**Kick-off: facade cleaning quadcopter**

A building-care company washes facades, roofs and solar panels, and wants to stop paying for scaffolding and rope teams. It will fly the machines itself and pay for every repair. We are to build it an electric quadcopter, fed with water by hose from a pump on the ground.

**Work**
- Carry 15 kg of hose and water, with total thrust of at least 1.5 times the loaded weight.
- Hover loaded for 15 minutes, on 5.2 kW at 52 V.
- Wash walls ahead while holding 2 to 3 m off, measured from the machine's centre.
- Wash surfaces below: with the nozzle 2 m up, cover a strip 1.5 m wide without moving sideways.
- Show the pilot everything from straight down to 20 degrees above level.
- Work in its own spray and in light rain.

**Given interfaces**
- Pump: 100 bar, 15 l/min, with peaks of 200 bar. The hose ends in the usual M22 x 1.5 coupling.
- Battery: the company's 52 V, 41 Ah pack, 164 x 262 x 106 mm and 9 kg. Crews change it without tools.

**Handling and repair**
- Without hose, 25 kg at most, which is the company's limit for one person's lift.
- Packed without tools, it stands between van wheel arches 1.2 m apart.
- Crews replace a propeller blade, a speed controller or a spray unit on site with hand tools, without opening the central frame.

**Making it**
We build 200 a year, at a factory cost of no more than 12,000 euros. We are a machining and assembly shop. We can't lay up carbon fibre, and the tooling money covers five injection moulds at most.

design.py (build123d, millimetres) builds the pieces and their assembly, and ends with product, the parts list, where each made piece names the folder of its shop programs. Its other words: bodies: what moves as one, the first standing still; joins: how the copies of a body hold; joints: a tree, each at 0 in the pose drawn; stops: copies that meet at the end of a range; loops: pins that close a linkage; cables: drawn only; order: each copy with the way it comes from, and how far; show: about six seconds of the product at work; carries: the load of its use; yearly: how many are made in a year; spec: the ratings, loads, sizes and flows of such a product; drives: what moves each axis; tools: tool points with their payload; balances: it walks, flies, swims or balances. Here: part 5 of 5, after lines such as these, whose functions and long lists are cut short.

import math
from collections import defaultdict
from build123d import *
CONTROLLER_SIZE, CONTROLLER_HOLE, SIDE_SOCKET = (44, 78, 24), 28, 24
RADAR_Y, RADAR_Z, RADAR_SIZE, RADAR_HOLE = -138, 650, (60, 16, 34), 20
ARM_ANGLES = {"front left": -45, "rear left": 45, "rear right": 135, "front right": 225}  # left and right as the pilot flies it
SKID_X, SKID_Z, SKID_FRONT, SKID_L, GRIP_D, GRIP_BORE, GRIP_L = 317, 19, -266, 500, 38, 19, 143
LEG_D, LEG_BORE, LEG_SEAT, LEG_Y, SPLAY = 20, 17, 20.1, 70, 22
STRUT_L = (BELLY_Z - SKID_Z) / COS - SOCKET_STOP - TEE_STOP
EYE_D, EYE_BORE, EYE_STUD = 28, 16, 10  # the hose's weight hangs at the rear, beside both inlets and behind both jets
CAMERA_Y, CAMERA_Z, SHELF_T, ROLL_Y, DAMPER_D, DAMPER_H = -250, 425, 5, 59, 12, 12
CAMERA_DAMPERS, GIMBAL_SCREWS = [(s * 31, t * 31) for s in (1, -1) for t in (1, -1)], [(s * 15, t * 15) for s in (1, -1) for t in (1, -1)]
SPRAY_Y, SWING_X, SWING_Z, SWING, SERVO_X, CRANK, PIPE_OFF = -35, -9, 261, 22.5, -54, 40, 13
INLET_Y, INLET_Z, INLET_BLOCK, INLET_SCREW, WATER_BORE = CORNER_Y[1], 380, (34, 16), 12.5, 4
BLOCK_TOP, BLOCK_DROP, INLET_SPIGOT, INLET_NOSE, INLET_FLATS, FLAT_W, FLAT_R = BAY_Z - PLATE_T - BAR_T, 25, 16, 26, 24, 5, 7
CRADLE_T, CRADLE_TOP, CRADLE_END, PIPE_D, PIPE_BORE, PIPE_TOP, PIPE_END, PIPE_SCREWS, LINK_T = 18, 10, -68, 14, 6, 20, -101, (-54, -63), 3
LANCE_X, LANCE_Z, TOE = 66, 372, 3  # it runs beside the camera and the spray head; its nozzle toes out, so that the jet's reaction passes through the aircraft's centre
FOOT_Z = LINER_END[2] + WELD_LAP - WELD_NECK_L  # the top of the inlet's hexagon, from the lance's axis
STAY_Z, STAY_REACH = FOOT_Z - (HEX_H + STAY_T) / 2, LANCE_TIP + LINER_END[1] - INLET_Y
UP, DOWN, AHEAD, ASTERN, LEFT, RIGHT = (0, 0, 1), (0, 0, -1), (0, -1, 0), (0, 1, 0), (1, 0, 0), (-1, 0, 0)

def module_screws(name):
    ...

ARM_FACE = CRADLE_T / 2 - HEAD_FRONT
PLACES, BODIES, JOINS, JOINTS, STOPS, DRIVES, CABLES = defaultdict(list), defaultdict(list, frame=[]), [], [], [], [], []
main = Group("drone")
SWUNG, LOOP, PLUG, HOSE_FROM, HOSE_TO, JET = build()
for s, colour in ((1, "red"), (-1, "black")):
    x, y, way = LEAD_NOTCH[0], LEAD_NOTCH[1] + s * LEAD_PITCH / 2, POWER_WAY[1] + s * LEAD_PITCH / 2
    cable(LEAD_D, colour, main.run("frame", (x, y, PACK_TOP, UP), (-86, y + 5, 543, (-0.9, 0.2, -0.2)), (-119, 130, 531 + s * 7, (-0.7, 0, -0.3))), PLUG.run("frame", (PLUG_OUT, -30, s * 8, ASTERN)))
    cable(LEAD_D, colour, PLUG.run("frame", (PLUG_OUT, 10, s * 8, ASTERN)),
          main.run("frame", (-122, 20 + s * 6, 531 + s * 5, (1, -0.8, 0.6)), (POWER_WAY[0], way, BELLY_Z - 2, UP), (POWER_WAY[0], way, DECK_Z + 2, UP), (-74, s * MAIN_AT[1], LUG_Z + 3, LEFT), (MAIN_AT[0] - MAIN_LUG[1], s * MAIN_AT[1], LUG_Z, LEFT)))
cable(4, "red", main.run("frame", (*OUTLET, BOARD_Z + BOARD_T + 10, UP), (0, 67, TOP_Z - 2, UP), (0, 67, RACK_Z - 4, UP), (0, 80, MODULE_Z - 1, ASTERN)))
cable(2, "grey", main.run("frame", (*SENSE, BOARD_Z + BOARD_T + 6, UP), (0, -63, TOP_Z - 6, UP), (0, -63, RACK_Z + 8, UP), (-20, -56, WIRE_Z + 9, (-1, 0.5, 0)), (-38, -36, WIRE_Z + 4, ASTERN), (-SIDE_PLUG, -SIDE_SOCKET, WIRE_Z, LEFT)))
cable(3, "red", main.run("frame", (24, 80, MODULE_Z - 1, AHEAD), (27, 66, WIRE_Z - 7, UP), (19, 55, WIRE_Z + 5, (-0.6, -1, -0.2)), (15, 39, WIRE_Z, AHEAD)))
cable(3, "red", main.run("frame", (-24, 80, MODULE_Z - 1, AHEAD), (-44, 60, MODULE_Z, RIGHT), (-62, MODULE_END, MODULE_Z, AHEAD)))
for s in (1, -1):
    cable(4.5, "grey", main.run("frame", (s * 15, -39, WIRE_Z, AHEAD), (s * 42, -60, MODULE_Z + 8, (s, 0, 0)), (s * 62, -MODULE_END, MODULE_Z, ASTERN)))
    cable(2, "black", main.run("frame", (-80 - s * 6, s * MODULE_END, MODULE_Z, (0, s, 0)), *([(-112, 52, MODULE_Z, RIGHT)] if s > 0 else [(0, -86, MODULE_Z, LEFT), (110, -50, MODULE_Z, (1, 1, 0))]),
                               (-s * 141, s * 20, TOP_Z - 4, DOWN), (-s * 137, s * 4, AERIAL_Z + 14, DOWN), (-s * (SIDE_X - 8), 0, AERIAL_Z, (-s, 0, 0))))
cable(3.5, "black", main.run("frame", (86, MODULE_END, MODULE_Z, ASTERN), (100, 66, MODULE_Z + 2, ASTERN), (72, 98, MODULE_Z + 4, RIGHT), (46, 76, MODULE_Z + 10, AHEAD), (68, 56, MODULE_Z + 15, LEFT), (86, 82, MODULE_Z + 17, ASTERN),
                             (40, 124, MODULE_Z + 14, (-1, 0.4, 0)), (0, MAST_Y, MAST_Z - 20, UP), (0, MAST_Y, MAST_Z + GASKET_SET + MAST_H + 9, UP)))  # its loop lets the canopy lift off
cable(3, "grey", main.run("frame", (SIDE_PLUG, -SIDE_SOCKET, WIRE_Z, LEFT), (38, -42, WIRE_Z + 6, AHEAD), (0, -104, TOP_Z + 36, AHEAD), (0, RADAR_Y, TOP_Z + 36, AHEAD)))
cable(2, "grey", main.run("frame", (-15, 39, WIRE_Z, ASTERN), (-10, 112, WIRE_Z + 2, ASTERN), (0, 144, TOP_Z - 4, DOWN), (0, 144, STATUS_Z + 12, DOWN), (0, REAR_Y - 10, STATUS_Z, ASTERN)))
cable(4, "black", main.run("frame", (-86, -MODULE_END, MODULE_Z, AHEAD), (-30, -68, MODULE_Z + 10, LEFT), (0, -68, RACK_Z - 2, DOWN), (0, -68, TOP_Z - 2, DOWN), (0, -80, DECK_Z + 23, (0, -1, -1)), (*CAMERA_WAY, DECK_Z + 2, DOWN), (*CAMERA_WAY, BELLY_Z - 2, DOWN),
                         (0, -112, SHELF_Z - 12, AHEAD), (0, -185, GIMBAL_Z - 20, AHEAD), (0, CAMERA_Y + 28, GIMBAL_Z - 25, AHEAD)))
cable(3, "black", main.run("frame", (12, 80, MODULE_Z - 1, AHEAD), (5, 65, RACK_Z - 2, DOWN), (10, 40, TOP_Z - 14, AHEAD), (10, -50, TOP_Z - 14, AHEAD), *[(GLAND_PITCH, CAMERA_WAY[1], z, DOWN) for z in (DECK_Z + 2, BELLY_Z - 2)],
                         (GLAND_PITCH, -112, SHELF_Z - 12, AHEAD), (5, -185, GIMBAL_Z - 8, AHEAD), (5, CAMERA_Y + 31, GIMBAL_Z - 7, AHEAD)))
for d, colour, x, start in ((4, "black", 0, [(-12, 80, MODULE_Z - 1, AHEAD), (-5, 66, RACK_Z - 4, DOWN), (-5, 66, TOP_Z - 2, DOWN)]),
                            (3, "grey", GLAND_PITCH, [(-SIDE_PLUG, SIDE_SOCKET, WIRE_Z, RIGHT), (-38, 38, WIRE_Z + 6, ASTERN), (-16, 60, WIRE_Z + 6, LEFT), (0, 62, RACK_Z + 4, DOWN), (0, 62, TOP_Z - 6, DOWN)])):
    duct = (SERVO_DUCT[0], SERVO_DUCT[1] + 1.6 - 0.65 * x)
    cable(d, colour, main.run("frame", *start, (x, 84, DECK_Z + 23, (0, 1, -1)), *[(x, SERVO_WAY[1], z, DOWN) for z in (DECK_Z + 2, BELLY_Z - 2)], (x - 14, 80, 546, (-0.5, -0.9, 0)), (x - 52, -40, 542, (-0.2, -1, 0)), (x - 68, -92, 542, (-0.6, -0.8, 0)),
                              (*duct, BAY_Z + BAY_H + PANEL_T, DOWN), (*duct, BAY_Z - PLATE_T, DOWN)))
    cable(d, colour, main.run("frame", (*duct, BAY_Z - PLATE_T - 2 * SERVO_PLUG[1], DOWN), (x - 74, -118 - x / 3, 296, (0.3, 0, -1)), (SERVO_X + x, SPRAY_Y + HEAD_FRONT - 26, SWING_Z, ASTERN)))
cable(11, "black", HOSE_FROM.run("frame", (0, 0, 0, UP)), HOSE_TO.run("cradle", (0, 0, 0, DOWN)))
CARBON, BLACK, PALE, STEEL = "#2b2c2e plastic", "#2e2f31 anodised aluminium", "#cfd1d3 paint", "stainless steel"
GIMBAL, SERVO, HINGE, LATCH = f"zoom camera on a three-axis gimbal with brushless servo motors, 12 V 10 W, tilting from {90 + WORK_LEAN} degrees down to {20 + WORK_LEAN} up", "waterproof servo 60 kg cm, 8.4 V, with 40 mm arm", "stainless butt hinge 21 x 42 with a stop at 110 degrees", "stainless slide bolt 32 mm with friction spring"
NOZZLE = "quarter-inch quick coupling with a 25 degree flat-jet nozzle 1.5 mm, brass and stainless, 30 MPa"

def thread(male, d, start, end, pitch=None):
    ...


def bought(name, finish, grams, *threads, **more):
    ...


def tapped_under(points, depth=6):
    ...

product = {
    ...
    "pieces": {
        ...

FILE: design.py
        "Damper": bought(f"rubber vibration mount {DAMPER_D + 2} x {DAMPER_H}, M3 both ends", "black rubber", 4, *tapped_under([(0, 0)], 5), thread(False, 3, (0, 0, DAMPER_H), (0, 0, DAMPER_H - 5))),
        "Strut": bought(f"carbon fibre tube {LEG_D} x {LEG_BORE}, cut to {STRUT_L:.0f}", CARBON, 78),
        "Skid": bought(f"carbon fibre tube {LEG_D} x {LEG_BORE}, cut to {SKID_L}", CARBON, 68),
        "Stator": bought("frameless outrunner motor 9620, 100 rpm/V, 52 V 2500 W", "copper", 500),
        "Magnet ring": bought("frameless outrunner motor 9620, 100 rpm/V, 52 V 2500 W", "steel", 190),
        "Speed controller": bought("potted field-oriented speed controller 14S 80 A, 150 A peak, CAN, with 12 V lamp output", "black plastic", 85),
        "Battery": bought("semi-solid lithium pack 14S 41 Ah 52 V with protection board, fuse and thermistor", "#1d1e20 plastic", 9000),
        "Power socket": bought("anti-spark power socket 150 A, 300 A peak", "#e8c33a plastic", 22),
        "Battery plug": bought("anti-spark power plug 150 A, 300 A peak", "#e8c33a plastic", 22),
        "Flight controller": bought("flight controller with inertial sensors and barometer, 5 V 3 W", "#34363a plastic", 95, *tapped_under([(0, CONTROLLER_HOLE), (0, -CONTROLLER_HOLE)])),
        "RTK receiver": bought("RTK satellite receiver, 5 V 2 W", "#34363a plastic", 60, *tapped_under(module_screws("RTK receiver"))),
        "Radio": bought("control and video radio, 12 V 8 W", "#34363a plastic", 90, *tapped_under(module_screws("Radio"))),
        "Converter": bought("DC converter 14S to 5 V 3 A, 8.4 V 5 A and 12 V 4 A", "aluminium", 60, *tapped_under(module_screws("Converter"))),
        "Radar": bought("ranging radar 77 GHz, 5 V 2 W", "black plastic", 55, *tapped_under([(RADAR_HOLE, 0), (-RADAR_HOLE, 0)])),
        "Puck": bought("satellite aerial with compass, 65 mm, 5 V", "#e4e5e6 plastic", 55, thread(False, 10, (0, 0, 0), (0, 0, 9))),
        "Aerial": bought("2.4 GHz whip aerial on an SMA bulkhead", "black plastic", 22, thread(True, 6, (0, 0, 0), (-8, 0, 0))),
        "Status lamp": bought("panel lamp 8 mm, green, 5 V", "#7fd68a plastic", 4, thread(True, 8, (0, 0, 0), (0, 0, -10))),
        "Gimbal base": bought(GIMBAL, "#38393b plastic", 170, *tapped_under(GIMBAL_SCREWS, -6)),
        "Gimbal arm": bought(GIMBAL, "#2e2f31 plastic", 85),
        "Gimbal yoke": bought(GIMBAL, "#2e2f31 plastic", 105),
        "Camera": bought(GIMBAL, "#2e2f31 plastic", 300),
        "Camera lens": bought(GIMBAL, "#4a7a40 plastic", 15),
        "Servo": bought(SERVO, "black plastic", 72),
        "Servo socket": bought("sealed four-way lead socket, 10 A", "black plastic", 4),
        "Servo plug": bought("sealed four-way lead plug with a catch, 10 A", "black plastic", 4),
        "Servo arm": bought(SERVO, BLACK, 9, thread(False, 3, (0, -CRANK, ARM_FACE), (0, -CRANK, ARM_FACE - 6))),
        "Quick coupling": bought(NOZZLE, "brass", 48, thread(False, 10, (0, 0, 0), (0, 0, -10), 1)),
        "Nozzle": bought(NOZZLE, "#1fc46a plastic", 14),
        "Hinge leaf": bought(HINGE, STEEL, 6),
        "Door leaf": bought(HINGE, STEEL, 4),
        "Latch": bought(LATCH, STEEL, 10),
        "Latch bolt": bought(LATCH, STEEL, 3),
    },
    "bodies": dict(BODIES),
    "joins": JOINS,
    "joints": JOINTS,
    "stops": STOPS,
    "loops": [LOOP],
    "drives": DRIVES,
    "tools": [{"on": "Hose eye-1", "at": [0, INLET_Y, INLET_Z - BLOCK_DROP - EYE_D], "payload_kg": 15}],  # the hose to the ground is the payload
    "carries": [{"on": ["Hose eye-1"], "newtons": 150}],
    "balances": True,
    "cables": CABLES,
    "order": main.steps,
    "show": [
        {"move": {**{f"{name} rotor": 720 for name in ARM_ANGLES}, "camera tilt": -40, "camera pan": 30, "camera roll": 15}, "seconds": 1.5},
        {"move": {**{f"{name} rotor": 2520 for name in ARM_ANGLES}, "spray swing": 2 * SWING, "camera tilt": -80, "camera pan": -35, "camera roll": -15}, "seconds": 1.5, "steady": True},
        {"move": {**{f"{name} rotor": 4320 for name in ARM_ANGLES}, "spray swing": 0, "camera tilt": -40, "camera pan": 35, "camera roll": 15}, "seconds": 1.5, "steady": True},
        {"move": {**{f"{name} rotor": 6120 for name in ARM_ANGLES}, "spray swing": 2 * SWING, "camera tilt": 0, "camera pan": 0, "camera roll": 0}, "seconds": 1.5, "steady": True},
    ],
    "spec": {
        "grams": 24700,
        "volts": 52,
        "watts": 5200,
        "loads": [{"on": "Hub-1", "newtons": 200, "way": list(UP)}, *({"in": f"{name}-1", "bar": 200} for name in ("Spray pipe", "Inlet", "Lance inlet", "Lance pipe", "Lance nipple"))],  # full thrust, and the pump's peak
        "flows": [
            {"of": "water", "bar": 100, "in": [0, INLET_Y + 25, INLET_Z], "out": HOSE_FROM.point(0, 0, -2), "bore": WATER_BORE},
            {"of": "water", "bar": 100, "in": HOSE_TO.point(0, 0, -2), "out": SWUNG.point(0, 0, PIPE_END - 40), "bore": 1.5},
            {"of": "water", "bar": 100, "in": [LANCE_X, INLET_Y + STAY_REACH, LANCE_Z + FOOT_Z - 17], "out": JET.point(0, 0, -40), "bore": 1.5},
        ],
    },
}
